**Hand-over after the visit to the municipal utility**

The utility runs solar parks and now pays crews with brush cutters to mow under the panels. It wants an autonomous flail mower on wheels. It buys by open tender, with a four-year framework that neighbouring utilities can draw on. We should plan for 300 machines a year.

**Access.** The panels' lower edges hang 600 mm above the ground, and nothing may stand higher. Service gates allow a width of 1,100 mm. The vans take a length of 1,250 mm and their ramps 125 kg. At the row ends it must turn round within a circle of 2.4 m without tearing the turf, which holds the soil.

**Work**
- Cut at least 600 mm wide.
- Cutting height set from the control room, from 20 mm or lower to 80 mm or higher.
- 1.4 m/s on level ground while mowing. Slower on banks is fine.
- Climb banks of 20 degrees, and stand on them without power.
- Satellite reception under the panels is poor, and it must still find its way.

**Supply.** 48 V, 2.4 kW in all. An hour and a half of mowing per charge. It recharges in a dock without attendance. Crews must also be able to swap packs by hand, none over 10 kg.

**Surroundings.** It stays outdoors all season, IP44. Sheep graze in the parks and people walk there, so it must slow down near them and stop on touch. Either end of its front must take a push of 400 N. Anyone must be able to reach a latching emergency stop, and the cutter must then rest within 2 s. The ground hides stones. They may not wreck the cutter or fly at panels.

**Price.** The tender will be won at about €30,000, so parts and assembly should stay under €14,000. Price counts for half the score and repairs by the utility's own fitters for a fifth.

Processes and suppliers are open.

# The design

**What the bank and the turf ask**

At the limit of 125 kg the machine weighs 1,226 N. A 20 degree bank pulls back with 419 N. Rolling drag in grass, taken as a tenth of the load, adds 115 N, so the wheels must push with 534 N.

Each wheel carries about a quarter of the weight. Downhill, with the centre of mass no higher than 328 mm, each front wheel gains about 89 N and stays just under 400 N. I double that for bumps. The design case for any wheel is 800 N upward, with 640 N level at a grip of 0.8.

**Four driven wheels, two of them steered**

A wheel drive gives 20 N·m continuously. Two rear tyres of 140 mm radius would push with only 286 N. With two front tyres of 102 mm radius added, the total is 678 N, so all four are driven.

Skid steering is cheaper, but it drags the front tyres sideways and tears turf. A tie rod turns both front wheels the same way, which does not allow a turn on the spot. So each front wheel has its own steering motor. Turned in by 65 degrees, since tan 65° = 772/360, both axles point at the middle of the rear axle and the machine turns about it. The bumper's corner then sweeps a radius of 1.04 m.

Turning a standing tyre takes about 0.8 × 400 N × 0.06 m = 19 N·m. A 0.75 N·m motor through a 50 to 1 strain wave reducer gives about 26 N·m at 70 % efficiency, and the unit is rated at 25. The wheel's cable climbs through the hollow reducer, so it only twists.

**One wheel drive, used four times**

An 85 mm motor alone gives 1.4 N·m, about an eleventh of the 16 N·m per wheel that the bank needs. A 16 to 1 planetary reducer closes the gap, and its output bearing carries the wheel. A spring-applied brake of 3.2 N·m on the motor shaft holds 51 N·m at the wheel without power.

The price aim settles that front and rear share this cartridge. It is one set of turned parts, 1,200 a year, and one spare for the fitters. Only rims, tyres, mountings and leads differ.

**Keeping four wheels down**

On a rigid frame one wheel hangs free on rough ground. A beam axle pivoted in the middle would cure that, but its solid tyres would shake the sensors. Two swing arms with coil-overs give about 50 mm of wheel travel.

Each arm joins a cup for the steering unit to a hollow beam. At 600 a year it is sand cast in A356 with 5 mm walls and 2 degrees of draft, open below so that the pattern draws out of the sand. Only seats and faces are milled. Its pin stands in two ears, 74 mm from middle to middle. With both loads of the design case at the tyre, one ear takes up to 3.4 kN sideways. A box-shaped nose and two gussets lead this into the tub.

**A deck between the axles**

On this wheelbase, a 347 mm deck in front of the wheels would bring the length to about 1,450 mm. So it hangs between the axles, under a step in the tub. The batteries stand behind it, in a bay that reaches down to 85 mm. Above the deck, their handles would stand over 600 mm.

Four 185 mm links keep the deck parallel. They lie level at the lowest cut, so a blow from the front runs along them and does not dig the deck in. The lift arms rest on cams and can leave them, so the deck floats up over a hump. The crank stands square to the links, and at both ends of travel the actuator needs about twice the deck's weight. For an estimated 28 kg that is 540 N, against 1,500 N rated.

**Cutting among stones**

The 2.4 kW must feed everything. The cutter gets up to 1.6 kW and electronics take about 0.1 kW. Level driving needs 123 N × 1.4 m/s / 0.75 = 230 W.

The rotor turns at 6,000 rpm with knife tips at 75 mm, so they run at 47 m/s. Two flails pass each place per turn, a bite of 7 mm at 1.4 m/s. The flails swing on rods, and notches in the discs let them fold back from a stone. A lost flail of about 80 g at 55 mm radius shakes the rotor with 1.7 kN, which journals and bearings must carry. The hood ends just over the rear roller, and a rubber flap closes the front. Hood, end plates and skids are S355, because stones would soon dent aluminium.

**Touch, stop and sight**

A lidar and a stereo camera guide the machine where the satellite antennas fail. Near anything the lidar slows it to 0.3 m/s. Braking at 5 m/s² then takes 9 mm, and the bumper has a hollow of 20 mm behind its switch. That leaves 11 mm, or 37 ms, for the electronics to react. Down a 20 degree bank that braking takes a grip of 0.91, so a slower approach there must be worked out.

The red pad on the rear tower lies on a latching switch. It opens the contactor, drops the wheel brakes and has the rotor drive brake the cutter into a resistor.

**How it is made at 300 a year**

Price also decides the frame: laser-cut and bent 5052 sheet, welded, with no tooling of its own. Covers need bosses, wells and hinge lugs, which thermoforming does not give. They are moulded in ASA, and 1,200 sets over the framework share the moulds. Lamp clamps and lidar guard are small and undercut, so they are printed in PA12. Motors, reducers, brakes, actuator, drives and packs are bought.

**Wiring, assembly and repair**

Cables run inside the arms and enter the tub through a split rubber plate, which a hand hole under the nose reaches. Frame, wheel drives, steering units and deck are built separately. Rear wheels, electrics and lift go in first, then front corners, sensor head and bull bar. The deck is hung from below, and covers come last. For new flails, the guard and skid on one side come off, and a rod draws out through a slot in the end plate. Packs lift out under two lids.

**Check against the brief**

- Height 526 mm, width about 954 mm over screw heads, length 1,109 mm: met.
- Mass: estimated at 100 kg, to be weighed.
- Turning circle 2.08 m: met. Care of the turf: to be tested.
- Cut 680 mm wide, 10 to 100 mm high, set by the actuator: met. Setting it from the control room, over the computer's radio: to be tested.
- Speed: 150 rpm on the front tyres gives 1.6 m/s. Met.
- Bank: torque met for climbing and standing. Climbing needs a grip of 0.46 on average and, within the rated torque, about 0.62 at the lightened front wheels. To be tested on wet grass, which often gives less: before release the tyres need more bite, or the buyer must accept dry banks only. Within 2.4 kW it climbs at about 1 m/s while mowing.
- 48 V: met. 2.4 kW: not shown. The cutter alone can peak at 85 A, or 4.1 kW, so a limit for all drives together must be set; the model has none yet.
- Running time: 2,304 Wh allows an average of 1.54 kW over 1.5 h. With the cutter always at its full 1.6 kW, level mowing would draw 1.93 kW and end after 1.2 h. So the computer holds the cutter to 1 kW on average, through the current limit of its drive. That makes 1.33 kW in all, or 2.0 kWh, and keeps 13 % of the charge back for banks and ageing packs: met on level ground. Whether it still cuts thick grass at 1.4 m/s is to be tested.
- Packs of 8.2 kg: met. Charging contacts at the front serve the dock; docking is to be tested.
- IP44: foam seals, O-rings and a membrane vent aim at it. To be tested, like a whole season outdoors. It will not stand a pressure washer.
- Finding its way under panels and slowing: to be tested.
- Stopping on touch: missed. Only the front bumper, itself to be tested, feels a touch, not the deck's wider guards, the front tyres, which stand out almost as far when turned, or the rear. Both guards, the front corners outside the tyres, and the rear behind its tyres must get soft edges with tape switches that also stop the machine. They widen the uncut strip, and the gate leaves 73 mm a side for them. What carries them beside the turning wheels and on the lifting deck, and how their leads reach the safety board, has to be worked out. Whether stones trip those on the low guards is to be tested.
- 400 N at the front's end: to be tested. The bumper rail sees about 50 N/mm². The flat beam behind it also twists, and if the bull bar shared nothing, a beam of 6.35 mm would reach about its yield. So it is twice as thick, 12.7 mm, which cuts that stress to about a quarter for some 0.3 kg more. The inner tubes would then see about 61 N/mm² at their welds to it, where 6063-T6 yields at about 65, so the bull bar's share must be worked out. The nose stands back to make room for it behind the moulded carrier.
- Latching stop within reach: 503 mm up and 477 mm in from either side, met in the open. Under the panels only 97 mm stay free above it, so stops at the sides must be worked out. Cutter at rest: about 1.1 s estimated, to be tested.
- Stones: to be tested.
- Price: not costed. The shared wheel drive and the sheet frame serve it. Parts and assembly must be summed against €14,000 before release.
- Repair by the utility's own fitters: to be tried with them.

Two more weak spots remain. The deck's guards reach beyond the swath, so a strip of 137 mm along a wall stays uncut; the buyer must say whether crews can trim it. And the steering reducer's bearing takes a tilting moment of about 180 N·m, which its maker must confirm.

The model that follows still lacks the soft edges, stops at the sides and a limit for the power of all drives together. These hold up its release, as do the grip on wet banks and the costing.

design.py (build123d, millimetres) builds the pieces and their assembly, and ends with product, the parts list, where each made piece names the folder of its shop programs. Its other words: bodies: what moves as one, the first standing still; joins: how the copies of a body hold; joints: a tree, each at 0 in the pose drawn; stops: copies that meet at the end of a range; loops: pins that close a linkage; couples: gears, screws, belts and cables; followers: pushed along until they touch; rolls: how it runs on the floor; springs: their two ends; cables: drawn only; order: each copy with the way it comes from, and how far; show: about six seconds of the product at work; along: threaded on before the wire is fixed; yearly: how many are made in a year; spec: the ratings, loads, sizes and flows of such a product; drives: what moves each axis. Part 1 of 6:

FILE: design.py
"""Autonomous all-wheel-drive flail mower: sprung and steered front wheels, a brake in every wheel, a lifting deck between the axles.

x runs across (left side +x), y to the rear from the front steering axes, z up."""

import math
from collections import namedtuple
from functools import cache

from build123d import *


# A drilled hole. kind: "plain", "tap" (depth is the thread's) or "ream"; sink: diameter of its countersink.
Bore = namedtuple("Bore", "at along d depth kind sink", defaults=("plain", 0))
UP, DOWN, REARWARD, FORWARD, LEFTWARD, RIGHTWARD = (0, 0, 1), (0, 0, -1), (0, 1, 0), (0, -1, 0), (1, 0, 0), (-1, 0, 0)
SIDES = (1, -1)  # left, right
PITCH = {3: 0.5, 4: 0.7, 5: 0.8, 6: 1, 8: 1.25, 10: 1.5}
CLEAR = {3: 3.4, 4: 4.5, 5: 5.5, 6: 6.6, 8: 9, 10: 11}
COARSE = {4: 4.8, 5: 5.8}  # ISO 273, for screws far apart in a moulding
SUNK_HEAD = 2.24  # ISO 10642 head over thread
ON_FLOOR = (Align.CENTER, Align.CENTER, Align.MIN)


def ring(d, count, z=0, start=0):
    """Points evenly round a circle of diameter d."""
    return [polar(d / 2, start + 360 * k / count, z) for k in range(count)]


def polar(r, degrees, z=0):
    return (r * math.cos(math.radians(degrees)), r * math.sin(math.radians(degrees)), z)


def both(half):
    """A whole outline from its left half, which starts and ends beside the middle."""
    return [*half, *((-p[0], *p[1:]) for p in reversed(half))]


def oblong(x, y, width, length, r=0):
    """Corners of a rectangle about (x, y)."""
    return [(x + a * width / 2, y + b * length / 2, r)[:3 if r else 2] for a, b in ((-1, -1), (1, -1), (1, 1), (-1, 1))]


# ---- stock
T_THIN, T_SHEET, T_PLATE, T_THICK, T_BEAM, T_FLAIL = 1.9, 3.04, 4.76, 6.35, 12.7, 2.28
WALL, EDGE = 3, 5  # mouldings: wall, and radius of their outer edges
BLEND, RIB_BLEND, SHUT_OFF = 1.5, 1, 4  # their inside corners and ribs' roots; the lean of a window's edge, where the mould shuts

# ---- axes
TRACK, WHEELBASE = 720, 772
TOE_IN, STEER_RANGE = 65, 100
PIVOT_X, PIVOT_Z = 140, 236  # swing arms
DROOP, BUMP = 3, 9
FRONT_R, REAR_R = 102, 140  # tyres
CUT_WIDTH, CUT_HIGH, CUT_LOW, TIP_R = 680, 100, 10, 75
ROTOR_Y, ROTOR_Z = 370, CUT_HIGH + TIP_R
LINK, FLOAT = 185, 15  # deck links, level at the lowest cut; the deck rides up over a hump by FLOAT degrees
LIFT_PIVOT, REAR_PIVOT = (576, 215), (655, 100)  # y, z
LIFT_SWING = math.degrees(math.asin((CUT_HIGH - CUT_LOW) / LINK))
LINK_DY, LINK_DZ, _ = polar(LINK, 180 - LIFT_SWING)
HANGER_PINS = [(y + LINK_DY, z + LINK_DZ) for y, z in (LIFT_PIVOT, REAR_PIVOT)]

# ---- wheel drive, z outward from the reducer's seat
GEAR_RATIO, GEAR_BODY, GEAR_DEPTH, GEAR_FLANGE, GEAR_FLANGE_T, GEAR_NOSE, GEAR_PCD = 16, 64, 26, 88, 5, 68, 78
OUTPUT_D, OUTPUT_Z, OUTPUT_PCD, OUTPUT_PILOT = 63, 16, 50, 31.5  # ISO 9409-1-50-4-M6
Motor = namedtuple("Motor", "od stack length gap_d bore rim")
WHEEL_MOTOR, STEER_MOTOR = Motor(85, 13, 24, 63, 51, 2.2), Motor(70, 10, 20, 51, 40, 2)
AIR_GAP, SLOTS, POLES = 0.6, 18, 20
CAN_D, CAN_END, CAN_PCD, STACK_Z = 104, -66, 95, -55.5
CAP_IN, CAP_BACK, CAP_OUT, CAP_PILOT, CAP_RIM, BRAKE_ROOM = -64, -73, -75, 82, -60, 78
B6902, B6001 = (15, 28, 7, 19.2), (12, 28, 8, 17.1)  # bore, outside, width, inner ring
MOTOR_BEARINGS = (-36, -71)
SEAT_28, SLIDE_28 = 13.99, 14.005  # radii of bearing seats: N7 holds the ring, H7 lets it follow its wave spring
MOTOR_WAVE = 0.5  # the wave spring as fitted
STUB_D, STUB_FLAT, STUB_ENDS, FLAT_LENGTH = 10, 4, (-10, -89), 12
RING_Z, READER_R, READER_PITCH, LEAD_R, LEAD_HOLE = -63, 23, 14, 35, 9.5
BRAKE_D, BRAKE_L, BRAKE_PCD = 62, 30, 52
HUB_D, HUB_T, HUB_PILOT, WHEEL_PCD, WHEEL_BOLTS = 96, 7, 28, 84, 5
WEB_Z = OUTPUT_Z + HUB_T
FRONT_SEAT, REAR_SEAT = 28, 377  # the reducer's seat, from the steering axis and from the middle

CAN_PROFILE = [(GEAR_BODY / 2, 0, 0.5), (45, 0, 0.5), (45, -26), (CAN_D / 2, -33), (CAN_D / 2, CAN_END, 0.5), (WHEEL_MOTOR.od / 2 + 0.025, CAN_END, 0.5),
               (WHEEL_MOTOR.od / 2 + 0.025, STACK_Z + WHEEL_MOTOR.stack), (41.3, STACK_Z + WHEEL_MOTOR.stack), (41.3, -36), (SEAT_28, -36, 0.5), (SEAT_28, -29), (12.5, -29),
               (12.5, -27), (GEAR_BODY / 2, -27)]
CAP_PROFILE = [(SLIDE_28, CAP_IN, 0.5), (40.6, CAP_IN), (40.6, CAP_RIM), (WHEEL_MOTOR.od / 2, CAP_RIM, 0.5), (WHEEL_MOTOR.od / 2, CAN_END), (CAN_D / 2, CAN_END, 0.5),
               (CAN_D / 2, CAP_BACK, 0.5), (CAP_PILOT / 2 - 0.03, CAP_BACK), (CAP_PILOT / 2 - 0.03, CAP_OUT, 0.5), (12.5, CAP_OUT, 0.3), (12.5, MOTOR_BEARINGS[1] - MOTOR_WAVE),
               (SLIDE_28, MOTOR_BEARINGS[1] - MOTOR_WAVE)]
SHAFT_PROFILE = [(0, STUB_ENDS[0]), (4.98, STUB_ENDS[0], 0.5), (4.98, -28), (7.505, -28, 0.5), (7.505, -36), (9, -36), (9, -38.5), (27, -38.5, 0.3), (27, STACK_Z + 15),
                 (WHEEL_MOTOR.bore / 2 - 0.015, STACK_Z + 15), (WHEEL_MOTOR.bore / 2 - 0.015, STACK_Z - 2, 0.5), (9.005, STACK_Z - 2), (9.005, CAP_IN, 0.3), (7.505, CAP_IN),
                 (7.505, -72, 0.5), (4.98, -72), (4.98, STUB_ENDS[1], 0.5), (0, STUB_ENDS[1])]
HUB_PROFILE = [(0, WEB_Z + 3), (HUB_PILOT / 2, WEB_Z + 3, 0.5), (HUB_PILOT / 2, WEB_Z), (HUB_D / 2, WEB_Z, 0.5), (HUB_D / 2, OUTPUT_Z, 0.5),
               (OUTPUT_PILOT / 2 - 0.02, OUTPUT_Z), (OUTPUT_PILOT / 2 - 0.02, OUTPUT_Z - 2.5, 0.5), (0, OUTPUT_Z - 2.5)]
GEAR_HOLES = [Bore(p, DOWN, 4, 10, "tap") for p in ring(GEAR_PCD, 6)]
CAN_HOLES = [Bore(p, UP, 5, 14, "tap") for p in ring(CAN_PCD, 6, CAN_END)]
CAP_THREADS = [Bore(p, UP, 3, 10, "tap") for p in ring(CAN_PCD, 3, CAN_END, 30)]  # these hold the drive together off the machine
CAP_SCREW_HOLES = [Bore((*h.at[:2], CAP_BACK), UP, CLEAR[3], 8, sink=3 * SUNK_HEAD) for h in CAP_THREADS]
READER_HOLES = [Bore((x, -READER_R, CAP_OUT), UP, CLEAR[3], 12, sink=3 * SUNK_HEAD) for x in (-READER_PITCH / 2, READER_PITCH / 2)]
BRAKE_HOLES = [Bore(p, UP, 3, 7, "tap") for p in ring(BRAKE_PCD, 3, CAP_OUT, 90)]
CAP_HOLES = [*(Bore(p, UP, CLEAR[5], 8) for p in ring(CAN_PCD, 6, CAP_BACK)), *CAP_SCREW_HOLES, *READER_HOLES, *BRAKE_HOLES, Bore((0, LEAD_R, CAP_OUT), UP, LEAD_HOLE, 12)]
OUTPUT_HOLES = [Bore(p, DOWN, 6, 9, "tap") for p in ring(OUTPUT_PCD, 4, OUTPUT_Z, 45)]
HUB_HOLES = [Bore(p, DOWN, CLEAR[6], HUB_T + 1, sink=6 * SUNK_HEAD) for p in ring(OUTPUT_PCD, 4, WEB_Z, 45)]
WHEEL_HOLES = [Bore(p, DOWN, 5, HUB_T + 2, "tap") for p in ring(WHEEL_PCD, WHEEL_BOLTS, WEB_Z, 90)]

# ---- wheels, z outward from the hub's face. r: rim; face, back: its ends; dish: radii of the recess at its floor and mouth; bevel: rise of its outer ring
Wheel = namedtuple("Wheel", "r face back dish tyre lugs lug_depth bevel")
FRONT_WHEEL, REAR_WHEEL = Wheel(76, 9, -73, (49, 51), FRONT_R, 24, 7, 3), Wheel(110, 30, -72, (66, 82), REAR_R, 20, 11, 0)
RIM_WALL, RIM_DRAFT, RIM_LIP, STAR_R, STAR_H, RIM_RIBS, RIM_SLEEVE_D, BEVEL_W = 4, 0.8, 5, 45, 9, 10, 7.5, 13

# ---- steering, z from the floor
CUP_BASE, CUP_RIM, CUP_TOP, CUP_R, RIM_R, CUP_ROOM = 269, 289, 337, 62, 69, 52
CUP_RIB_STEP, CUP_RIBS = 15, range(-9, 5)
LID_R, LID_BORE, LID_TOP = 42, 76, 341
BAND_R, BAND_WALL, BAND_BASE, BAND_TOP = 70, 5, 230, 265
CLASP_W, CLASP_Z, CLASP_FACE, CLASP_SCREW_Z = 29, (246, 280), 77, 257
STEER_RATIO, WAVE_SEAT = 50, 257  # the reducer hangs output down
STRAIN_WAVE_HOLLOW_OD = 95  # flange diameter
STRAIN_WAVE_HOLLOW_FT = 8  # flange thickness
STRAIN_WAVE_HOLLOW_PCD = 84  # flange bolt circle
STRAIN_WAVE_HOLLOW_N = 12  # flange screws
STRAIN_WAVE_HOLLOW_HOLE = 3.5  # flange screw holes
STRAIN_WAVE_HOLLOW_BODY = 74  # body diameter below and above the flange, h7 below
STRAIN_WAVE_HOLLOW_DEPTH = 25.5  # body below the seat
STRAIN_WAVE_HOLLOW_OUTZ = 19  # output face above the seat
STRAIN_WAVE_HOLLOW_L = 51.5  # length of the hollow shaft, which is the length over all
STRAIN_WAVE_HOLLOW_BORE = 21  # free bore for cables
STRAIN_WAVE_HOLLOW_SHAFT = 26  # shaft diameter at the output
STRAIN_WAVE_HOLLOW_OUTD = 62  # output face diameter
STRAIN_WAVE_HOLLOW_OPCD = 46  # output bolt circle
STRAIN_WAVE_HOLLOW_ON = 8  # output threads
STRAIN_WAVE_HOLLOW_OM = 4  # output thread
STRAIN_WAVE_HOLLOW_IND = 34  # input end diameter, h7
STRAIN_WAVE_HOLLOW_IPCD = 27.5  # input bolt circle
STRAIN_WAVE_HOLLOW_IM = 3  # input threads, six, for a pulley or rotor
WAVE_OUT, WAVE_IN = WAVE_SEAT - STRAIN_WAVE_HOLLOW_OUTZ, WAVE_SEAT - STRAIN_WAVE_HOLLOW_OUTZ - 1 + STRAIN_WAVE_HOLLOW_L
STEER_STACK, POT_TOP, POT_PILOT, POT_PCD, TUBE_TOP, SENSE_Z, READER_X, MOTOR_LEAD = 295, 312, 108, 118, 320, 314.5, 27, (-25, 12)
LEG_T, LEG_R, LEG_TOP_W, LEG_SCREW_Y, GROOVE_W, GROOVE_DEPTH = 20, 54, 54, 14, 13, 10
LEG_TOP, LEG_BACK = BAND_BASE - FRONT_R, CAP_BACK - LEG_T
LEAD_CLIMB, LEAD_DROP, PLUG_AT, PLUG_SIZE = LEG_BACK - 10, 6.5, 57, (12, 42)  # the wheel's lead climbs behind the leg and crosses under the band
SHIELD_WALL, SHIELD_EAR, LEG_COVER_H, DUCT_W, DUCT_H = 2, 3, 20, 23, 13  # the covers of brake and lead
SEAL_R, SEAL_CORD, SEAL_Z, SEAL_GROOVE, POT_R = 62.8, 2.5, 261, 3.15, 64.6  # an O-ring closes the gap between housing and band
LEG_X = FRONT_SEAT + CAP_BACK - LEG_T / 2
STOP_R, STOP_D = math.hypot(LEG_X, LEG_SCREW_Y), 8  # two pins meet the heads of the leg's screws
STOP_ANGLE = 180 - STEER_RANGE - math.degrees(math.asin(LEG_SCREW_Y / STOP_R) + 2 * math.asin((STOP_D + 13.2) / 4 / STOP_R))

POT_PROFILE = [(STRAIN_WAVE_HOLLOW_BODY / 2 + 0.01, WAVE_SEAT, 0.5), (POT_R, WAVE_SEAT, 0.5), (POT_R, CUP_BASE, 0.5), (POT_PILOT / 2 - 0.03, CUP_BASE), (POT_PILOT / 2 - 0.03, CUP_BASE + 3, 0.5),
               (42, CUP_BASE + 3), (42, POT_TOP, 0.5), (STEER_MOTOR.od / 2 + 0.025, POT_TOP, 0.5), (STEER_MOTOR.od / 2 + 0.025, STEER_STACK), (34, STEER_STACK), (34, 284),
               (STRAIN_WAVE_HOLLOW_BODY / 2 + 0.01, 284)]
SLEEVE_PROFILE = [(STRAIN_WAVE_HOLLOW_IND / 2 + 0.01, WAVE_IN - 2, 0.3), (22, WAVE_IN - 2, 0.3), (22, STEER_STACK - 2), (STEER_MOTOR.bore / 2 - 0.015, STEER_STACK - 2),
                  (STEER_MOTOR.bore / 2 - 0.015, 307, 0.5), (17, 307, 0.3), (17, STEER_STACK - 2),
                  (STRAIN_WAVE_HOLLOW_BORE / 2, STEER_STACK - 2), (STRAIN_WAVE_HOLLOW_BORE / 2, WAVE_IN), (STRAIN_WAVE_HOLLOW_IND / 2 + 0.01, WAVE_IN)]
TUBE_D, TUBE_BORE, TUBE_THREAD, TUBE_FOOT = 20, 14, (18, 1, 3.5), BAND_BASE + 1  # thread: diameter, pitch, length
TUBE_RELIEF = (8.3, TUBE_FOOT + TUBE_THREAD[2], WAVE_OUT - 2)  # radius, from, to
# A ring centres the band in the recess of the reducer's output; the band's floor lies 1 under the reducer's housing
CENTRING_R, CENTRING_BORE = STRAIN_WAVE_HOLLOW_SHAFT / 2 + 2.5, 27.5
CENTRING_PROFILE = [(CENTRING_BORE / 2, WAVE_OUT - 2), (CENTRING_R - 0.015, WAVE_OUT - 2), (CENTRING_R - 0.015, WAVE_OUT + 0.95, 0.15), (CENTRING_BORE / 2, WAVE_OUT + 0.95, 0.2)]
BAND_PROFILE = [(TUBE_THREAD[0] / 2, BAND_BASE, 1), (BAND_R, BAND_BASE, 2), (BAND_R, BAND_TOP, 1), (BAND_R - BAND_WALL, BAND_TOP, 1), (BAND_R - BAND_WALL, WAVE_OUT),
                (CENTRING_R, WAVE_OUT, 0.3), (CENTRING_R, WAVE_OUT - 2), (TUBE_THREAD[0] / 2, WAVE_OUT - 2)]
LID_PROFILE = [(0, LID_TOP), (LID_R - 3, LID_TOP), (LID_R - 0.1, CUP_TOP + 1), (LID_R, CUP_TOP), (LID_BORE / 2 + 0.4, CUP_TOP), (LID_BORE / 2 + 0.4, CUP_TOP - 2.8), (LID_BORE / 2 - 0.6, CUP_TOP - 5),
               (LID_BORE / 2 - 2.3, CUP_TOP - 5), (LID_BORE / 2 - 2.6, LID_TOP - 2.5), (0, LID_TOP - 2.5)]
TUBE_PROFILE = [(TUBE_BORE / 2, TUBE_FOOT, 1), (TUBE_THREAD[0] / 2, TUBE_FOOT, 0.5), (TUBE_THREAD[0] / 2, WAVE_OUT - 2), (TUBE_D / 2, WAVE_OUT - 2), (TUBE_D / 2, TUBE_TOP, 0.3),
                (TUBE_BORE / 2, TUBE_TOP, 1.5)]
WAVE_HOLES = [Bore(p, UP, 3, 8, "tap") for p in ring(STRAIN_WAVE_HOLLOW_PCD, 12, WAVE_SEAT)]
WAVE_OUT_HOLES = [Bore(p, DOWN, 4, 6, "tap") for p in ring(STRAIN_WAVE_HOLLOW_OPCD, 8, STRAIN_WAVE_HOLLOW_OUTZ)]
WAVE_IN_HOLES = [Bore(p, UP, 3, 4.5, "tap") for p in ring(STRAIN_WAVE_HOLLOW_IPCD, 6, WAVE_SEAT - WAVE_IN)]
POT_HOLES = [Bore(p, UP, CLEAR[4], 13) for p in ring(POT_PCD, 6, WAVE_SEAT, 30)]
STOP_HOLES = [Bore(polar(STOP_R, s * STOP_ANGLE, WAVE_SEAT), UP, STOP_D - 0.03, 8.5, "ream") for s in SIDES]
SENSE_HOLES = [Bore(p, DOWN, 3, 7, "tap") for p in ring(77, 3, POT_TOP)]
SLEEVE_HOLES = [Bore(p, DOWN, CLEAR[3], 5) for p in ring(STRAIN_WAVE_HOLLOW_IPCD, 6, STEER_STACK - 2)]
BAND_HOLES = [Bore((*h.at[:2], BAND_BASE), UP, CLEAR[4], 10) for h in WAVE_OUT_HOLES]
DRAIN_HOLES = [Bore(p, UP, 5, 12) for p in ring(120, 3, BAND_BASE)]
DUCT_HOLES = [Bore((-35, s * 17, BAND_BASE), UP, 4, 10, "tap") for s in SIDES]
LEG_SCREW_HOLES = [Bore((LEG_X, s * LEG_SCREW_Y, BAND_BASE), UP, CLEAR[8], 12) for s in SIDES]
CLASP_SEAT = 68  # flat on the band
CLASP_HOLES = [Bore((CLASP_SEAT, s * 5, CLASP_SCREW_Z), RIGHTWARD, 3, 5, "tap") for s in SIDES]
LEG_HOLES = [Bore((s * LEG_SCREW_Y, LEG_TOP, CAP_BACK - LEG_T / 2), FORWARD, 8, 21, "tap") for s in SIDES]
LEG_COVER_HOLES = [Bore(p, UP, 4, 8, "tap") for s in SIDES for p in ((s * 17, 92, LEG_BACK), polar(CAN_PCD / 2, s * 60 - 90, LEG_BACK))]
CUP_HOLES = [Bore((*h.at[:2], CUP_BASE), UP, 4, 11, "tap") for h in POT_HOLES]

# ---- swing arm, x from the steering axis
ARM_PIVOT, ROOT_R, ROOT_W, ARM_WALL, ARM_DRAFT = PIVOT_X - TRACK / 2, 21, 64.5, 5, 2
ARM_TOP = [(-248, 250), (-226, 264), (-56, 333), (-20, 335)]
ARM_UNDER = [(-260, 232), (-234, 208), (-201, 208), (-55, CUP_BASE)]
ARM_LIP = [(-180, 237), (-55, CUP_RIM), (-20, CUP_RIM - 1)]
ARM_HALF, LIP_HALF = 31, 37  # at the lowest point
ARM_SLOPE = math.degrees(math.atan2(ARM_UNDER[3][1] - ARM_UNDER[2][1], ARM_UNDER[3][0] - ARM_UNDER[2][0]))
UNDERSIDE = Plane(Pos(ARM_UNDER[3][0], 0, CUP_BASE) * Rot(0, -ARM_SLOPE, 0) * Rot(180, 0, 0))
ARM_COVER = [(-157, 30, 4), (-140, 30), (-132, 36), (-26, 36, 4)]  # half its outline, on the underside
ARM_COVER_SCREWS, ARM_LEAD, ARM_FLOOR = [(x, s * 30.5) for x in (-116, -34) for s in SIDES], -137, -36
BUSH_D, BUSH_L, BUSH_FLANGE, PIN_D, PIN_L = 14, 14, 1, 12, 80

# ---- coil-over
SHOCK_Y, TOP_EYE, LOW_EYE = 84, (162, 448), (351, 313)  # x, z
SHOCK_L = math.dist(TOP_EYE, LOW_EYE)
EYE_W, FORK_W, SPRING_D, SPRING_WIRE, SPRING_COILS, SPRING_START, SPRING_L, PRELOAD = 20, 32, 56, 7, 10, 42, 158, 11  # 21 N/mm: 250 N at each wheel
SEAT_THREAD = (28, 1.5)  # its core passes over the rod's eye
SEAT_PROFILE = [(SEAT_THREAD[0] / 2, -6, 0.8), (20.5, -6, 0.5), (20.5, 0), (SPRING_D / 2, 0, 0.5), (SPRING_D / 2, 4, 1), (SEAT_THREAD[0] / 2, 4, 0.8)]
BRACKET_T, BRACKET_POCKET, BRACKET_FOOT, BRACKET_SCREWS = 15.88, 10, 344, (-74, 0, 74)
BRIDGE_TOP = 369  # the bridge that holds the bracket's legs apart, behind the pedestal
LOW_PIN_D, LOW_PIN_SINK = 10, 10  # the shoulder of the low eye's ISO 7379 screw stands in a bored seat in the arm

DECK_Z, TUB_X, TUB_FRONT, TUB_STEP, TUB_REAR, TUB_HIGH, TUB_LOW = 328, 210, 118, 552, 878, 275, 85
TUB_TOP, TUB_IN = DECK_Z - T_PLATE, TUB_X - T_PLATE
NOSE_X, NOSE_FRONT, NOSE_LOW, EAR_X, EAR_GAP = 96, -97 + T_BEAM, 178, 172, PIN_L - 2 * T_THICK
TUB_SIDE = [(TUB_FRONT - 6, TUB_TOP), (TUB_FRONT - 6, TUB_HIGH - 9, 8), (TUB_STEP - 6, TUB_HIGH - 9, 8), (TUB_STEP - 6, TUB_LOW - 9, 8), (TUB_REAR + 6, TUB_LOW - 9, 8), (TUB_REAR + 6, TUB_TOP)]
SEAL_T, SEAL_GAP, SEAL_W, LID_SEAL_W = 3, 2, 9, 6  # foam tape: free, squeezed, widths
COVER_Z, COVER_SCREW_X, LUG_H, TOP_X = DECK_Z + SEAL_GAP, 235, 7, 229
FRONT_COVER_SCREWS, REAR_COVER_SCREWS = ([(s * COVER_SCREW_X, y) for s in SIDES for y in pair] for pair in ((170, 400), (548, 855)))
COVER_EARS = [(x, y + dy, 3) for _, y in FRONT_COVER_SCREWS[:2] + REAR_COVER_SCREWS[:2] for x, dy in ((TOP_X, -14), (COVER_SCREW_X + 7, -7), (COVER_SCREW_X + 7, 7), (TOP_X, 14))]
FRONT_SEAL, REAR_SEAL = both([(205.5, 104), (TOP_X, 127.5), (TOP_X, 430)]), both([(217, 431), (217, 887)])
TOP_PLATE = [(NOSE_X + 6, NOSE_FRONT, 4), (NOSE_X + 6, 38, 4), (TOP_X, 112, 4), *COVER_EARS, (TOP_X, 888, 12)]
GUSSET_ENDS = ((NOSE_X, 52), (TUB_IN - 6, TUB_FRONT))  # x, y: a diagonal from each side of the nose to the tub's corner
HAND_HOLE, NOSE_COVER_SCREWS = (0, 15, 110, 90), [(s * 63, y) for s in SIDES for y in (-20, 50)]
TOP_OPENINGS = [(0, 277, 392, 280), (0, 650, 200, 400), *((s * 44, -22, 25, 44) for s in SIDES)]  # x, y, width, length
PEDESTAL_SCREWS = [(s * 70, y) for s in SIDES for y in (-76, 62)]
BAR_SCREWS = [(s * 80, z) for s in SIDES for z in (192, 232)]
NOSE_LEAD, LAMP_LEAD, DECK_LEAD, POD_LEAD = (0, 210), (-56, 285), (165, 298), (212, 242)  # cable holes: y, z
TUB_LEAD, BAR_LEAD, BUMPER_LEAD, CUTTER_LEAD, GROMMET_D, WIDE_GROMMET = (0, 299), (0, 212), (0, -60), (186, 143), 20, 25
BREATHER_AT, RELEASE_AT = (-60, TUB_REAR, 290), (91, TUB_REAR, 305)
LANES = {"wheel": (46, 299, 7), "steering": (37, 299, 5), "encoder": (30, 299, 3.5), "lamp": (22, 305, 3.5), "head": (12, 305, 4.5), "charging": (6, 293, 5),
         "bumper": (0, 299, 3)}  # cables through the tub's front: x to either side, z, diameter
ARM_LANES = [(y, LANES[lane][2]) for y, lane in ((5, "wheel"), (-1.8, "steering"), (-6.8, "encoder"))]  # and through the arm's cover: y, diameter
ANTENNA_LEAD_D, CUTTER_LEAD_D = 3, 11
AXLE_FLANGE = 8
AXLE_PROFILE = [(CAP_PILOT / 2, CAP_BACK, 0.5), (CAN_D / 2, CAP_BACK, 0.5), (CAN_D / 2, CAP_BACK - AXLE_FLANGE), (42.5, CAP_BACK - AXLE_FLANGE), (42.5, TUB_X - REAR_SEAT + 12),
                (CAN_D / 2 + 2, TUB_X - REAR_SEAT + 12), (CAN_D / 2 + 2, TUB_X - REAR_SEAT, 0.5), (BRAKE_ROOM / 2, TUB_X - REAR_SEAT, 0.5), (BRAKE_ROOM / 2, CAP_OUT - 0.5),
                (CAP_PILOT / 2, CAP_OUT - 0.5)]
AXLE_FOOT_HOLES = [Bore(p, UP, 6, 14, "tap") for p in ring(CAN_PCD, 6, TUB_X - REAR_SEAT)]
AXLE_HEAD_HOLES = [Bore(p, DOWN, CLEAR[5], 9) for p in ring(CAN_PCD, 6, CAP_BACK)]

# ---- lift
LINK_X, LIFT_D, LIFT_AF, LIFT_BUSH_D, CRANK_L, CRANK_HUB, CRANK_W = 219.5, 20, 15, 25, 95, 19, 20
JOURNAL_D, HANGER_PIN_D, DOG_R, TAIL_L, TAIL_W, CAM_AT, CAM_AF, CAM_THROW, CAM_T = 14, 10, 19, 54, 18, 45, 19, 1, 7.94
CAM_SKEW = 45  # the cam's hole lies off the hexagon's lines of symmetry, so that no two flats give the same height
HANGER_X, LINK_SEAT, LIFT_END = LINK_X + T_THICK + BUSH_FLANGE + 0.1, LINK_X - BUSH_FLANGE - 0.1, LINK_X + T_THICK + 0.3
DOG_X, CAM_Y = LINK_SEAT - T_THICK, (TAIL_W + CAM_AF) / 2
ANCHOR, CRANK_PIN = (835, 300), tuple(c + d for c, d in zip(LIFT_PIVOT, polar(CRANK_L, 90 - LIFT_SWING)))  # the crank stands square to the links
RAM_L = math.dist(ANCHOR, CRANK_PIN)
RAM_STROKE = math.dist(ANCHOR, (LIFT_PIVOT[0], LIFT_PIVOT[1] + CRANK_L)) - RAM_L
LIFT_HALF = [(LIFT_D / 2, LINK_SEAT, 0.3), (JOURNAL_D / 2 - 0.02, LINK_SEAT), (JOURNAL_D / 2 - 0.02, LIFT_END, 0.5), (0, LIFT_END)]
LIFT_PROFILE = [*((r, -z, *edge) for r, z, *edge in reversed(LIFT_HALF)), *LIFT_HALF]
LIFT_BUSH_PROFILE = [(LIFT_D / 2 + 0.05, -T_PLATE - 2, 0.3), (LIFT_BUSH_D / 2 + 0.04, -T_PLATE - 2, 0.8), (LIFT_BUSH_D / 2 + 0.04, 0), (17, 0), (17, DOG_X - TUB_X - 0.1, 0.5),
                     (LIFT_D / 2 + 0.05, DOG_X - TUB_X - 0.1, 0.5)]
STUD_PROFILE = [(4.25, TUB_X), (14, TUB_X, 0.3), (14, LINK_SEAT, 0.5), (JOURNAL_D / 2 - 0.02, LINK_SEAT), (JOURNAL_D / 2 - 0.02, LIFT_END, 0.3), (4.25, LIFT_END)]
LIFT_HOLES = [*(Bore((0, 0, s * LIFT_END), (0, 0, -s), 8, 18, "tap") for s in SIDES), Bore((0, LIFT_D / 2, 0), FORWARD, 6, LIFT_D + 1)]  # the cross hole lies in the neutral plane

HOOD_X = 385
PLATE_OUT = HOOD_X + T_PLATE
HOOD = [(196, 150), (196, 186), (333, 263), (407, 263), (458, 212), (479, 144)]  # y, z of the sheet's middle; it ends just over the roller, and stops what the flails throw
MOTOR_AT, BELT_C = (ROTOR_Y - 106, ROTOR_Z + 106), 106 * math.sqrt(2)
MOTOR_D, MOTOR_L, MOTOR_PCD, MOTOR_PILOT, TERMINAL_BOX, PULLEY_X, PULLEY_BORE = 86, 108, 70, 40, (-80, -35), 399, 15
PULLEY_OD, PULLEY_TEETH, PULLEY_L, BELT_W = 46.6, 30, 28, 15  # HTD 5M
BELT_GUARD_R, BELT_GUARD_Z, BELT_GUARD_SCREWS = 32, (9, 45), (66, 92)  # along the belt from the motor
ROLLER_AT, ROLLER_D, ROLLER_WALL, ROLLER_X = (505, 124), 60, 2, 379
END_PLATE = [(188, 118, 6), (212, 101, 6), (535, 101, 6), (535, 145, 10), (482, 160, 10), (463, 216, 10), (408, 268, 10), (362, 272, 10), (300, 328, 25), (216, 328, 20), (198, 304, 12),
             (188, 190, 10)]
POD_SCREWS, SKID_SCREW_Y, GUARD_SCREWS, GUARD_Y = [(212, 296), (348, 255)], (-110, -40, 40, 110), (-120, 0, 120), 355
SKID_L, SKID_BEND, SKID_Z, SKID_SCREW_Z, GUARD_TOP, GUARD_X, GUARD_SCREW_Z = 280, 5, 98, 136, 150, 475, 117
SOLE_L, TIP_L, TIP_RISE, TIP_CLIP = 340, 55, 35, 18  # each skid is a ski, turned up at both ends by TIP_RISE degrees
FLAP_SCREWS, FLAP_Z, FLAP_T, FLAP_H, STRIP_H = range(-340, 341, 170), 165, 3, 70, 20
BAYS, BAY, ROTOR_D, ROTOR_WALL, DISC_R, ROD_R, ROD_D, ROTOR_X = 12, 56, 50, 3, 46, 36, 8, 345
BLADE_W, SHANK_W, BLADE_REACH, EYE_R, BEVEL = CUT_WIDTH - (BAYS - 1) * BAY, 51, 14, 4.6, 30
BLADE_Z = ROD_R - math.sqrt(TIP_R ** 2 - BLADE_REACH ** 2)
NOTCH_AT, NOTCH_R = 50, 21  # the discs are notched between the rods, so that a flail can fold right back
ROD_X, ROD_THREAD, ROD_PLAY, ROTOR_SLOT = 349, 16, 0.2, 22
# Self-aligning flange units UCFL 204, z from the end plate inward: the flange, its bolts, the ball seat and the inner ring
UNIT_L, UNIT_W, UNIT_T, UNIT_HUB, UNIT_PITCH, UNIT_HOLE, UNIT_SEAT, UNIT_MIDDLE, UNIT_BORE, UNIT_RIM, UNIT_RING = 113, 60, 12, 25.5, 90, 12, 47, 15, 20, 28.2, (2.3, 33.3)
SEAT_R, SEAT_START, PULLEY_SEAT_R = UNIT_BORE / 2 - 0.005, ROTOR_X + 4, PULLEY_BORE / 2 - 0.01  # h6 and g6, ground when the rotor is welded
JOURNAL = [(0, ROTOR_X - 20), (ROTOR_D / 2 - ROTOR_WALL - 0.05, ROTOR_X - 20, 1), (ROTOR_D / 2 - ROTOR_WALL - 0.05, ROTOR_X), (ROTOR_D / 2, ROTOR_X),
           (ROTOR_D / 2, SEAT_START, 1), (SEAT_R, SEAT_START)]
IDLE_JOURNAL = [*JOURNAL, (SEAT_R, HOOD_X, 1), (0, HOOD_X)]
DRIVE_JOURNAL = [*JOURNAL, (SEAT_R, PULLEY_X, 1), (PULLEY_SEAT_R, PULLEY_X), (PULLEY_SEAT_R, PULLEY_X + PULLEY_L, 1), (0, PULLEY_X + PULLEY_L)]
CENTRE_D, CENTRE_DEPTH = 4, 4  # for the grinder's centres
SEAT_RELIEFS = [(r - 0.3, z, z + 2) for r, z in ((SEAT_R, SEAT_START), (PULLEY_SEAT_R, PULLEY_X))]  # the wheel runs out in these
UNIT_BOLTS = [Bore((s * UNIT_PITCH / 2, 0, PLATE_OUT), DOWN, CLEAR[10], T_PLATE) for s in SIDES]
GRUB_HOLES = [Bore(polar(UNIT_RIM / 2, a, 29), polar(-1, a), 6, (UNIT_RIM - UNIT_BORE) / 2, "tap") for a in (30, 150)]
PLUG_PROFILE = [(11, ROLLER_X - 16, 0.5), (ROLLER_D / 2 - ROLLER_WALL - 0.08, ROLLER_X - 16, 1), (ROLLER_D / 2 - ROLLER_WALL - 0.08, ROLLER_X), (ROLLER_D / 2, ROLLER_X),
                (ROLLER_D / 2, ROLLER_X + 3, 1), (SEAT_28, ROLLER_X + 3, 0.5), (SEAT_28, ROLLER_X - 8), (11, ROLLER_X - 8)]
STUB_PROFILE = [(0, ROLLER_X - 9), (6.005, ROLLER_X - 9, 0.5), (6.005, ROLLER_X), (8.5, ROLLER_X), (8.5, HOOD_X, 0.5), (0, HOOD_X)]
STUB_HOLES = [Bore((0, 0, HOOD_X), DOWN, 6, 17, "tap")]
POD_X, POD_LEAN, POST_BAR, CAP_AT, TURRET_TOP, YELLOW_TOP, YELLOW_R = 450, 1.5, 12, (288, 305), 381, 420, 37
# The cutter motor's fan draws outside air through a duct and the left pod's inner wall, and blows it out at the pod's back
DUCT_D, DUCT_WALL, DUCT_END, VENT_D, VENT_PITCH = 90, 1.8, 253, 10, 14
POD_INTAKE = [(MOTOR_AT[0] + y, MOTOR_AT[1] + z) for y, z, _ in ((0, 0, 0), *ring(2 * VENT_PITCH, 6), *ring(4 * VENT_PITCH, 12))]
POD_WASHER_T = 3.2
POD_FACES = [POD_X - (z - GUARD_TOP) * math.tan(math.radians(POD_LEAN)) for y, z in POD_SCREWS]

# ---- covers. plan: corners anticlockwise, each with the lean of the wall that follows; side, front: roof lines
Block = namedtuple("Block", "base plan top side front slopes", defaults=((), (), ()))
FRONT_COVER = [
    Block(DECK_Z, both([(205, 105), (228, 128), (228, 429)]), 341),
    Block(DECK_Z, both([(200, 111), (221, 132), (221, 426)]), 353),
    Block(DECK_Z, both([(178, 119), (211, 160), (196, 423)]), 430, [(121, 361), (215, 394), (425, 416)], both([(215, 368), (172, 408), (60, 424)])),
    Block(DECK_Z, both([(50, 140), (135, 235), (128, 420)]), 448, [(150, 396), (265, 448)], both([(133, 415), (102, 448)]))]
COVER_SLOT = 1.6  # the front cover's screws stand in slots that point to its middle
PANEL_AT, PANEL_SIZE, PANEL_T, BUTTON_X = (0, 372, 448), (170, 72), 6, 48
REAR_X, REAR_FRONT, REAR_BACK, ROOF_Z, TOWER_Z, LEAN = 216, 432, 886, 415, 494, 2
REAR_COVER = [
    Block(DECK_Z, both([(REAR_X, REAR_FRONT), (REAR_X, REAR_BACK)]), ROOF_Z, [(840, ROOF_Z + 4), (REAR_BACK, 380)]),
    Block(ROOF_Z, both([(88, 438), (106, 456), (106, 820)]), TOWER_Z, [(438, 480), (448, TOWER_Z), (660, TOWER_Z + 0.01), (822, 440)], both([(104, 468), (82, TOWER_Z)]),
          [((s * 78, 440, 478), (s * 105, 462, 440), (s * 82, 474, TOWER_Z)) for s in SIDES])]
PAD_Y, PAD_SIZE, PAD_TOP, PAD_BASE, PAD_WALL, PAD_GAP = 492, (108, 62), 503, 488, 2.5, 2
# The pad is hinged behind its well and lies on an emergency stop, so a blow anywhere latches it; it is folded back to twist the stop free
PAD_HINGE, PAD_LUG, PAD_EAR, PAD_PIN, PAD_OPEN = (537, 499.5), 48, 6, (3, 60), 181.5
STOP_RISE, STOP_TRAVEL, STOP_TOP, GUTTER_W = 39, 5, PAD_TOP - PAD_WALL - 4, 14  # a gutter drains the well
WELL_Z, PAD_LUG_TOP = STOP_TOP - STOP_RISE, PAD_HINGE[1] + 6
PAD_PRESS = math.degrees(math.asin(STOP_TRAVEL / (PAD_HINGE[0] - PAD_Y)))
PACK_X, PACK_Y, PACK_SIZE, PACK_Z = 156, 690, (78, 200, 305), 97
PACK_KEY, PACK_PLUG_Y, DOCK_H, FUNNEL = 18, 25, 20, 3  # one corner is cut off, so that a pack goes in only one way round
LID_X, LID_HALF, LID_BASE, LID_BACK, LID_HINGE, LID_OPEN = 158, 49.5, ROOF_Z + SEAL_GAP, 802, (442, 436), 114
LID = Block(LID_BASE, both([(LID_HALF - 6, 428), (LID_HALF, 435), (LID_HALF, LID_BACK)]), 490, [(428, 448), (622, 487), (700, 474), (LID_BACK, 443)],
            slopes=[((s * LID_HALF, 428, 439), (s * LID_HALF, 622, 478), (s * (LID_HALF - 10), 428, 448)) for s in SIDES])
LID_NOTCH, LUG_W, LUG_TOP, LID_PIN = 434, 32, 441, 40  # the notch runs through the lid's nose as far as this y
LID_DAM_Y, HANDLE_TOP, CATCH_Y, TAB_L, TAB_TOP = 578, PACK_Z + PACK_SIZE[2] + 30, 828, 11, LID_BASE + 5.5
TAB_W, TAB_RAMP = 30, 3.5  # the seal lifts the lid's tab by 2, and the catch draws it down over these ramps
LID_SEAL = both([(LID_HALF + 0.5, LID_DAM_Y - 3), (LID_HALF + 0.5, LID_BACK + 1)])
STAY_Y, STAY_Z, STAY_LOOP = 560, (ROOF_Z + 11, 447), 459  # a wire stay holds each open lid
FENDER = Block(0, [(432, 347), (600, 347), (725, 400), (715, 456), (620, 462), (432, 442)], 110, slopes=[
    ((432, 442, 0), (620, 462, 0), (432, 419, 110)), ((620, 462, 0), (715, 456, 0), (612, 421, 110)), ((715, 456, 0), (725, 400, 0), (655, 392, 110))])
FENDER_WINDOW, FENDER_SCREWS = [(470, 358, 6), (585, 358, 6), (632, 385, 6), (615, 402, 6), (470, 402, 6)], [(492, 382), (590, 382)]
POD = [
    Block(GUARD_TOP, [(244, 178), (POD_X - 12, 178), (POD_X, 190), (POD_X, 470), (244, 470)], 372, [(172, 262), (186, 310), (244, 372), (345, 380), (410, 290), (470, GUARD_TOP + 20)], (),
          [((445, 180, 312), (445, 345, 330), (285, 235, 366)), ((445, 210, 315), (285, 260, 369), (365, 203, 328))]),
    Block(GUARD_TOP, [(252, 156), (429, 156), (429, 215), (252, 215)], 290, front=[(430, 268), (330, 290)])]
POD_PANEL = Block(GUARD_TOP, oblong(POD_X - 18, 372, 41, 114), 238)  # stands out of the pod's side
POD_CUTOUT = [(182, 140), (186, 191), (331, 272), (409, 272), (414, 262), (460, 262), (490, 140)]
POD_NOTCH_W, POD_NOTCH_R = 22, 8  # the notch by which a pod comes down over its connected leads
GUARD = Block(SKID_Z + T_SHEET, [(380, -205), (GUARD_X - 28, -205), (GUARD_X, -180), (GUARD_X, 180), (GUARD_X - 28, 205), (380, 205)], GUARD_TOP, front=[(GUARD_X, 140), (GUARD_X - 12, GUARD_TOP + 1)])

# ---- sensor head
HEAD_BASE, HEAD_TOP, HEAD_X, HEAD_FRONT, LIDAR_Y, COLLAR_TOP, DOME_R, DOME_TOP, GUARD_CAP = 402, 463, 86, -102, -30, 473, 27.5, 517, 526
HEAD = Block(HEAD_BASE, both([(HEAD_X - 6, HEAD_FRONT), (HEAD_X, HEAD_FRONT + 6), (HEAD_X, 55)]), HEAD_TOP, [(HEAD_FRONT, 441), (-76, HEAD_TOP)], both([(HEAD_X, 436), (60, HEAD_TOP)]))
WINDOW, WINDOW_Z, WINDOW_TAB, CAMERA_X, FIN_PITCH = (150, 31), 422, (34, 4), 40, 9
VISOR_X, VISOR_Z, VISOR_REACH, HEAD_STUDS = 80, (438.5, 441.5), 6, [(s * x, y, z) for s in SIDES for x, y, z in ((73, -88, 452), (52, 46, HEAD_TOP + 1.5))]
HEAD_SCREWS, LIDAR_SCREWS = [(s * 80, y) for s in SIDES for y in (-45, 44)], [(s * 24, LIDAR_Y + t * 18) for s in SIDES for t in SIDES]
FLOOR_SCREWS, CAMERA_SCREWS = [(s * 42, y) for s in SIDES for y in (-54, -16)], [(s * 22.5, -82) for s in SIDES]
HEAD_LEADS = [(s * 43, -35) for s in SIDES]
HEAD_FLOOR, LIDAR_Z, PEDESTAL_LEAN, FLANGE_TOP = HEAD_BASE - T_PLATE, 427, 22, DECK_Z + WALL
PEDESTAL = Block(DECK_Z, [(-61, -64, 2 - PEDESTAL_LEAN), (61, -64, 2.5), (61, 34, PEDESTAL_LEAN + 2), (-61, 34, 2.5)], HEAD_FLOOR)
GUARD_HOLES = [Bore(p, DOWN, 2.3, 8) for p in ring(77, 3, COLLAR_TOP, 90)]

# ---- bull bar
BAR_D, BAR_WALL, BAR_R, BAR_Y, BAR_TOP, BAR_LOW = 30, 3, 55, -112, 313, 114
BAR_PATH = [(70, BAR_LOW), (283, BAR_LOW), (225, BAR_TOP)]  # x, z of its left half
UPRIGHT_X, UPRIGHT_W, POST_D, CARRIER_Y = 126, 36, 25, -97
BEAM_SIZE, BEAM_Z, WING_SCREW = (376, 54), 212, (176, 212)
CARRIER = [  # x, height, and depth forward of the beam
    Block(0, [(UPRIGHT_X - UPRIGHT_W / 2, 132), (UPRIGHT_X + UPRIGHT_W / 2, 132), (UPRIGHT_X + UPRIGHT_W / 2, 335), (UPRIGHT_X - UPRIGHT_W / 2, 335)], 70,
          [(132, 54), (166, 70), (277, 70.01), (335, 41)]),
    Block(0, [(100, 176), (146, 166), (193, 192), (193, 236), (150, 250), (100, 250)], 48, front=[(100, 18), (110, 48), (144, 47.9), (193, 15)])]
WEB_H, WEB_SPAN = 11, (179, 246)
BOX_PLAN = both([(34, 150), (58, 176), (58, 244), (36, 268)])
CONTACT_BOX = Block(WEB_H, [(*p, 5) for p in BOX_PLAN], 74, [(168, 56), (186, 74), (244, 74.01), (258, 60)], both([(54, 52), (32, 74)]))
BOX_SHOULDERS = [Block(WEB_H, [(*p, 5) for p in oblong(s * 28, 258, 16, 25)], 58) for s in SIDES]  # they flank a sunk field in its top
BOX_GATE = Block(WEB_H, oblong(14, BOX_PLAN[0][1] + 1, 14, 2.4), WEB_H + 3)  # a land under its chin, on which the gate is cut off
BOX_SCREWS, CONTACT_SIZE, CONTACT_Z = [(0, 157), (0, 261)], (16, 60), 213
CONTACT_SLEEVE_D, CONTACT_HEAD_D, CONTACT_HEAD_T = 5, 8, 0.8  # brass sleeves through the box's wall: a lead's lug is clamped to its contact through metal alone
# The bumper leads the contact box by 24. The lidar slows the machine to 0.3 m/s near anything; from there it stops within the bumper's crush.
BUMPER_X, BUMPER_H, BUMPER_DEPTH, BUMPER_WALL, CRUSH = 366, 32, 68, 3, 22
CAP_START, CAP_ENDS, CAP_WALL, CAP_END_WALL = 350, (391, 371), 1.6, 2.5  # an end cap's x at its mouth, its back and its nose
RAIL, RAIL_H, RAIL_WALL, STRIP_T = 30, 20, 3, 4.5  # rectangular tube and tape switch inside the bumper
WEB_Y = -RAIL - CRUSH - BUMPER_WALL
BUMPER_BACK = BAR_Y - BAR_D / 2
LAMP_X, LAMP_Z, LAMP_R, LAMP_FRONT, LENS_R, CLAMP_W, CLAMP_R, CLAMP_DECK = 166, 404, 46, -104, 35, 30, 20, 25
CLAMP_HINGE, CLAMP_SCREW, CLAMP_EAR, LAMP_SCREW_Y = 29, -25, 10, 34

# ---- electrics. Units on the tub's floor: x, y, z, and length, width, height
UNITS = {"Servo drive": ([(105, 180, TUB_HIGH), (-105, 180, TUB_HIGH), (0, 818, TUB_LOW)], (120, 76, 30)),
         "Computer": ([(-110, 282, TUB_HIGH)], (120, 100, 42)),
         "Converter": ([(-115, 378, TUB_HIGH)], (90, 60, 30)),
         "Rotor drive": ([(0, 735, TUB_LOW)], (130, 76, 40)),
         "Pack switch": ([(58, 585, TUB_LOW), (-58, 585, TUB_LOW)], (56, 32, 24)),
         "Contactor": ([(58, 628, TUB_LOW)], (44, 44, 58)),
         "Fuse": ([(-58, 628, TUB_LOW)], (56, 30, 26)),
         "Fuse block": ([(0, 673, TUB_LOW)], (160, 36, 30)),
         "Charge diode": ([(0, 500, TUB_HIGH)], (44, 24, 20))}
TAB, TAB_T, DOCK_SCREWS, DOCK_IN = 7, 3, (-70, 70), PACK_X - PACK_SIZE[0] / 2 - FUNNEL - 1.5
BOARD_AT, BOARD_SIZE, BOARD_LIFT, BOARD_T = (105, 320), (140, 100), 8, 1.6
BOARD_HOLES = [(x, s * 45) for s in SIDES for x in (-65, 0, 65)]
PLUG_ROWS = {-42: {"right drive": -50, "right lamp": -31, "bumper": -14, "CAN": 14, "left lamp": 31, "left drive": 50}, -24: {"start button": 44, "home button": 57}, 26: {"release": 57},
             42: {"supply": -53, "rear drive": -36, "rotor drive": -16, "stop": 15, "contactor": 31, "actuator": 49}}  # the board's sockets: y, and x of each
PLUGS = {name: (x, y) for y, row in PLUG_ROWS.items() for name, x in row.items()}


# ======== features that many pieces share

def facing(at, along):
    """The place of a screw or tool that enters at this point, its -z along the way."""
    return Plane(at, z_dir=-Vector(along)).location


def outline(points, plane=Plane.XY):
    """A polygon; a third number rounds that corner."""
    face = Face(Wire.make_polygon([p[:2] for p in points]))
    for r in dict.fromkeys(p[2] for p in points if len(p) > 2):
        corners = face.vertices()
        face = face.fillet_2d(r, [min(corners, key=lambda v: math.dist((v.X, v.Y), p[:2])) for p in points if p[2:] == (r,)])
    return plane * (face if face.normal_at().Z > 0 else -face)


def broken(profile):
    """A turned profile with its chamfers worked out: a third number breaks that corner."""
    points = []
    for before, here, after in zip([profile[-1], *profile], profile, [*profile[1:], profile[0]]):
        if len(here) == 2:
            points.append(here)
            continue
        for other in (before, after):
            step = here[2] / math.dist(here[:2], other[:2])
            points.append((here[0] + (other[0] - here[0]) * step, here[1] + (other[1] - here[1]) * step))
    return points


def turned(profile, holes=()):
    """A piece revolved about z from (radius, z) points, then drilled."""
    with BuildPart() as piece:
        revolve(outline(broken(profile), Plane.XZ), Axis.Z)
        drill(holes)
    return piece.part


def relieved(shaft, reliefs):
    """A shaft along z with grooves at its shoulders, each a radius and two heights."""
    with BuildPart() as piece:
        add(shaft)
        for r, start, end in reliefs:
            revolve(outline([(r, start), (r + 2, start), (r + 2, end), (r, end)], Plane.XZ), Axis.Z, mode=Mode.SUBTRACT)
    return piece.part


def sleeve(outer, inner, z0, z1):
    return turned([(inner / 2, z0), (outer / 2, z0), (outer / 2, z1), (inner / 2, z1)])


def cone(r0, r1, z0, z1):
    return turned([(0, z0), (r0, z0), (r1, z1), (0, z1)])


def pilot(hole):
    """Diameter and full-width depth of the drill that makes a hole."""
    if hole.kind == "tap":
        return round(hole.d - PITCH[hole.d] + 0.01, 1), hole.depth + 2.5 * PITCH[hole.d]
    return (round(hole.d - (0.2 if hole.d < 13 else 0.5), 1), hole.depth + 0.5) if hole.kind == "ream" else (hole.d, hole.depth)

def drill(holes):
    """Cuts these holes in the piece that is being built, each with its drill's point."""
    for kind in dict.fromkeys(h[2:] for h in holes):
        hole = Bore(None, None, *kind)
        (core, deep), r, mouth = pilot(hole), hole.d / 2, max(hole.sink, hole.d) / 2
        shape = [(0, 1), (mouth, 1), (mouth, 0), (r, r - mouth), (r, -hole.depth), (core / 2, -hole.depth), (core / 2, -deep), (0, -deep - 0.3 * core)]
        tool = turned(list(dict.fromkeys(shape)))
        with Locations(*(facing(h.at, h.along) for h in holes if h[2:] == kind)):
            add(tool, mode=Mode.SUBTRACT)


def plate(points, thickness, holes=(), windows=(), drilled=()):
    """A flat piece on z = 0. holes: (x, y, d); windows: outlines."""
    with BuildPart() as piece:
        extrude(outline(points), thickness)
        for window in windows:
            extrude(outline(window), thickness, mode=Mode.SUBTRACT)
        for d in dict.fromkeys(h[2] for h in holes):
            with Locations(*(h[:2] for h in holes if h[2] == d)):
                Hole(d / 2)
        drill(drilled)
    return piece.part


def pack_plan(x, play=0):
    """Corners of a battery pack's outline, with so much room round it."""
    (x0, y0, r), (x1, *_), *rear = oblong(x, 0, PACK_SIZE[0] + 2 * play, PACK_SIZE[1] + 2 * play, 5 + play)
    key = PACK_KEY + 0.6 * play
    return [(x0, y0, r), (x1 - key, y0, r), (x1, y0 + key, r), *rear]


def folded(path, thickness, radius, width, plane=Plane.YZ):
    """A strip bent along a path of its middle, as wide to either side of the plane."""
    with BuildPart() as strip:
        with BuildSketch(plane):
            with BuildLine():
                FilletPolyline(*path, radius=radius + thickness / 2)
            trace(line_width=thickness)
        extrude(amount=width / 2, both=True)
    return strip.part


def block(shape, wall=0, edge=EDGE, lean=LEAN):
    """A faceted body with rounded edges that runs on below its base; with wall, the room inside it."""
    middle = Vector(*(sum(p[k] for p in shape.plan) / len(shape.plan) for k in (0, 1)), shape.base)
    faces = [Plane((0, 0, shape.top)), Plane((0, 0, shape.base - 4 * edge), z_dir=DOWN)]
    for a, b in zip(shape.plan, [*shape.plan[1:], shape.plan[0]]):
        tilt = math.radians(a[2] if len(a) > 2 else lean)
        faces.append(Plane((*a[:2], shape.base), z_dir=Vector(b[1] - a[1], a[0] - b[0]).normalized() * math.cos(tilt) + Vector(UP) * math.sin(tilt)))
    slopes = [*(((0, *a), (0, *b), (1, *a)) for a, b in zip(shape.side, shape.side[1:])),
              *(((a[0], 0, a[1]), (b[0], 0, b[1]), (a[0], 1, a[1])) for a, b in zip(shape.front, shape.front[1:])), *shape.slopes]
    for a, b, c in ([Vector(p) for p in points] for points in slopes):
        normal = (b - a).cross(c - a).normalized()
        if abs(normal.Z) < 0.9999 or abs(a.Z - shape.top) > 0.1:
            faces.append(Plane(a, z_dir=normal if normal.Z > 0 else -normal))
    core = Solid.make_box(2000, 2000, 2000, Plane(middle - Vector(1000, 1000, 1000)))
    for face in faces:
        core = core.split(face.offset(-edge), Keep.BOTTOM)
    return core.offset_3d(None, edge - wall, kind=Kind.ARC)


def blended(shape, radius=BLEND, room=False, where=lambda middle: True):
    """A moulding with its sharp inside corners rounded. room: the shape is its hollow, whose outside edges make these corners."""
    beside, corners = {}, []
    for face in shape.faces():
        for edge in face.edges():
            beside.setdefault(edge, []).append((face, edge))
    for (face, edge), (other, _) in (pair for pair in beside.values() if len(pair) == 2):
        middle = edge.position_at(0.5)
        first, second = face.normal_at(middle), other.normal_at(middle)
        if where(middle) and first.get_angle(second) > 20 and (first.cross(second).dot(edge.tangent_at(0.5)) > 0) == room:
            corners.append(edge)
    return shape.fillet(radius, corners)


def above(z):
    """Cuts off what lies under this height."""
    split(bisect_by=Plane.XY.offset(z), keep=Keep.TOP)


def pilot_holes(places, base, depth, d=3.4):
    """Cores the holes of thread-forming screws, up from the parting."""
    with Locations(*places):
        add(cone(d / 2 + depth / 200, d / 2 - depth / 200, base, base + depth), mode=Mode.SUBTRACT)


def screw_bosses(skin, places, base, height, pilot_d=3.4, depth=14, d=9):
    """Adds cored bosses that stand on the parting, as far as they lie inside skin."""
    with BuildPart() as bosses:
        with Locations(*places):
            add(cone(d / 2, d / 2 + height / 90, base, base + height))
        add(skin, mode=Mode.INTERSECT)
    add(bosses.part)
    pilot_holes(places, base, depth, pilot_d)


def rib(y, bottom, top, half):
    """A moulded rib across x, 2 mm at its free lower edge, to half a degree of draft."""
    root = 1 + (top - bottom) * math.tan(math.radians(0.5))
    return extrude(outline([(y - 1, bottom), (y + 1, bottom), (y + root, top), (y - root, top)], Plane.YZ), half, both=True, mode=Mode.PRIVATE)


# ======== standard parts

KEY = {3: 2.5, 4: 3, 5: 4, 6: 5, 8: 6, 10: 8}


def screw(head, d, length, key, top, start=0):
    """A head's profile on a shank, with a hexagon socket."""
    with BuildPart() as part:
        add(turned([(0, top), *head, (d / 2, start), (d / 2, -length, 0.12 * d), (0, -length)]))
        with BuildSketch(Plane.XY.offset(top)):
            RegularPolygon(key / 2, 6, major_radius=False)
        extrude(amount=-0.4 * d, mode=Mode.SUBTRACT)
    return part.part


@cache
def cap_screw(d, length):  # ISO 4762
    r = {3: 5.5, 4: 7, 5: 8.5, 6: 10, 8: 13}[d] / 2
    return screw([(r, d, d / 10), (r, 0)], d, length, KEY[d], d)


@cache
def button_screw(d, length):  # ISO 7380
    r = {3: 5.7, 4: 7.6, 5: 9.5, 6: 10.5, 8: 14, 10: 17.5}[d] / 2
    return screw([(0.45 * r, 0.55 * d), (0.9 * r, 0.22 * d), (r, 0.08 * d), (r, 0)], d, length, {3: 2, 4: 2.5, 5: 3, 6: 4, 8: 5, 10: 6}[d], 0.55 * d)


@cache
def sunk_screw(d, length):  # ISO 10642
    return screw([(d * SUNK_HEAD / 2, 0)], d, length, {3: 2, 4: 2.5, 5: 3, 6: 4}[d], 0, d * (1 - SUNK_HEAD) / 2)


@cache
def set_screw(d, length):  # ISO 4026
    return screw([], d, length, d / 2, 0)


@cache
def tapping_screw(d, length):  # pan head, thread-forming
    with BuildPart() as part:
        add(turned([(0, 0.83 * d), (0.62 * d, 0.83 * d), (0.95 * d, 0.48 * d), (0.95 * d, 0), (d / 2, 0), (d / 2, 0.8 * d - length), (0.1 * d, -length), (0, -length)]))
        with Locations((0, 0, 0.83 * d)):
            Box(d, d / 5, 0.8 * d, mode=Mode.SUBTRACT)
            Box(d / 5, d, 0.8 * d, mode=Mode.SUBTRACT)
    return part.part


SHOULDER = {6: (5, 9.5, 10, 4.5), 8: (6, 11, 13, 5.5), 10: (8, 13, 16, 7), 12: (10, 16, 18, 9)}  # ISO 7379: thread, its length, head, its height


@cache
def shoulder_screw(d, length):
    thread, reach, head, high = SHOULDER[d]
    return screw([(head / 2, high, 0.6), (head / 2, 0), (d / 2 - 0.015, 0), (d / 2 - 0.015, -length)], thread, length + reach, d / 2, high, -length)


@cache
def lock_nut(d):  # ISO 7040
    flats, high, top = {4: (7, 3.2, 5), 5: (8, 4.7, 6.2), 6: (10, 5.2, 7), 8: (13, 6.8, 9.2), 10: (16, 8.4, 11.4)}[d]
    with BuildPart() as nut:
        with BuildSketch():
            RegularPolygon(flats / 2, 6, major_radius=False)
        extrude(amount=high)
        add(cone(0.47 * flats, 0.4 * flats, high, top))
        Hole(d / 2)
    return nut.part


def thin_nut(d):  # ISO 4035
    with BuildPart() as nut:
        with BuildSketch():
            RegularPolygon({8: 13}[d] / 2, 6, major_radius=False)
        extrude(amount=d / 2)
        Hole(d / 2)
    return nut.part


CLINCH = {4: (5.4, 7.9, 2), 6: (8.7, 11, 4)}  # shank, body, its height


def clinch_nut(d):
    shank, body, high = CLINCH[d]
    return turned([(d / 2, -0.9), (shank / 2, -0.9), (shank / 2, 0), (body / 2, 0), (body / 2, high), (d / 2, high)])


def ball_row(bearing, play=0):
    r, middle = bearing[3] / 2 + play, bearing[2] / 2
    return [(r, middle - 1 - play), (r + 1.5, middle - 1 - play), (r + 1.5, middle + 1 + play), (r, middle + 1 + play)]


def inner_ring(bearing):
    return turned([(bearing[0] / 2, 0), (bearing[3] / 2, 0), *ball_row(bearing), (bearing[3] / 2, bearing[2]), (bearing[0] / 2, bearing[2])])


def outer_ring(bearing):
    return turned([(bearing[3] / 2 + 0.05, 0.3), (bearing[1] / 2 - 2, 0.3), (bearing[1] / 2 - 2, 0), (bearing[1] / 2, 0, 0.3), (bearing[1] / 2, bearing[2], 0.3),
                   (bearing[1] / 2 - 2, bearing[2]), (bearing[1] / 2 - 2, bearing[2] - 0.3), (bearing[3] / 2 + 0.05, bearing[2] - 0.3), *ball_row(bearing, 0.05)[::-1]])


def dowel(d, length):
    return turned([(0, 0), (d / 2, 0, d / 12), (d / 2, length, d / 12), (0, length)])


def grommet(hole, panel):
    """Rubber grommet in a panel from z = 0 to its thickness."""
    r = hole / 2
    return turned([(r - 3, -3), (r + 1.2, -3, 1), (r + 1.2, 0), (r, 0), (r, panel), (r + 1.2, panel), (r + 1.2, panel + 3, 1), (r - 3, panel + 3)])


def membrane_grommet(hole, panel, *lanes):
    """A closed grommet, pierced for these cables: (y, diameter)."""
    with BuildPart() as plug:
        add(grommet(hole, panel))
        add(cone(hole / 2 - 2, hole / 2 - 2, 0, panel))
        for y, d in lanes:
            with Locations((0, y)):
                Hole(d / 2)
    return plug.part


def foam_seal(points, width):
    """Foam tape laid round a closed outline, at its free height."""
    with BuildPart() as seal:
        with BuildSketch():
            add(outline(points))
            offset(amount=-width, kind=Kind.INTERSECTION, mode=Mode.SUBTRACT)
        extrude(amount=SEAL_T)
    return seal.part
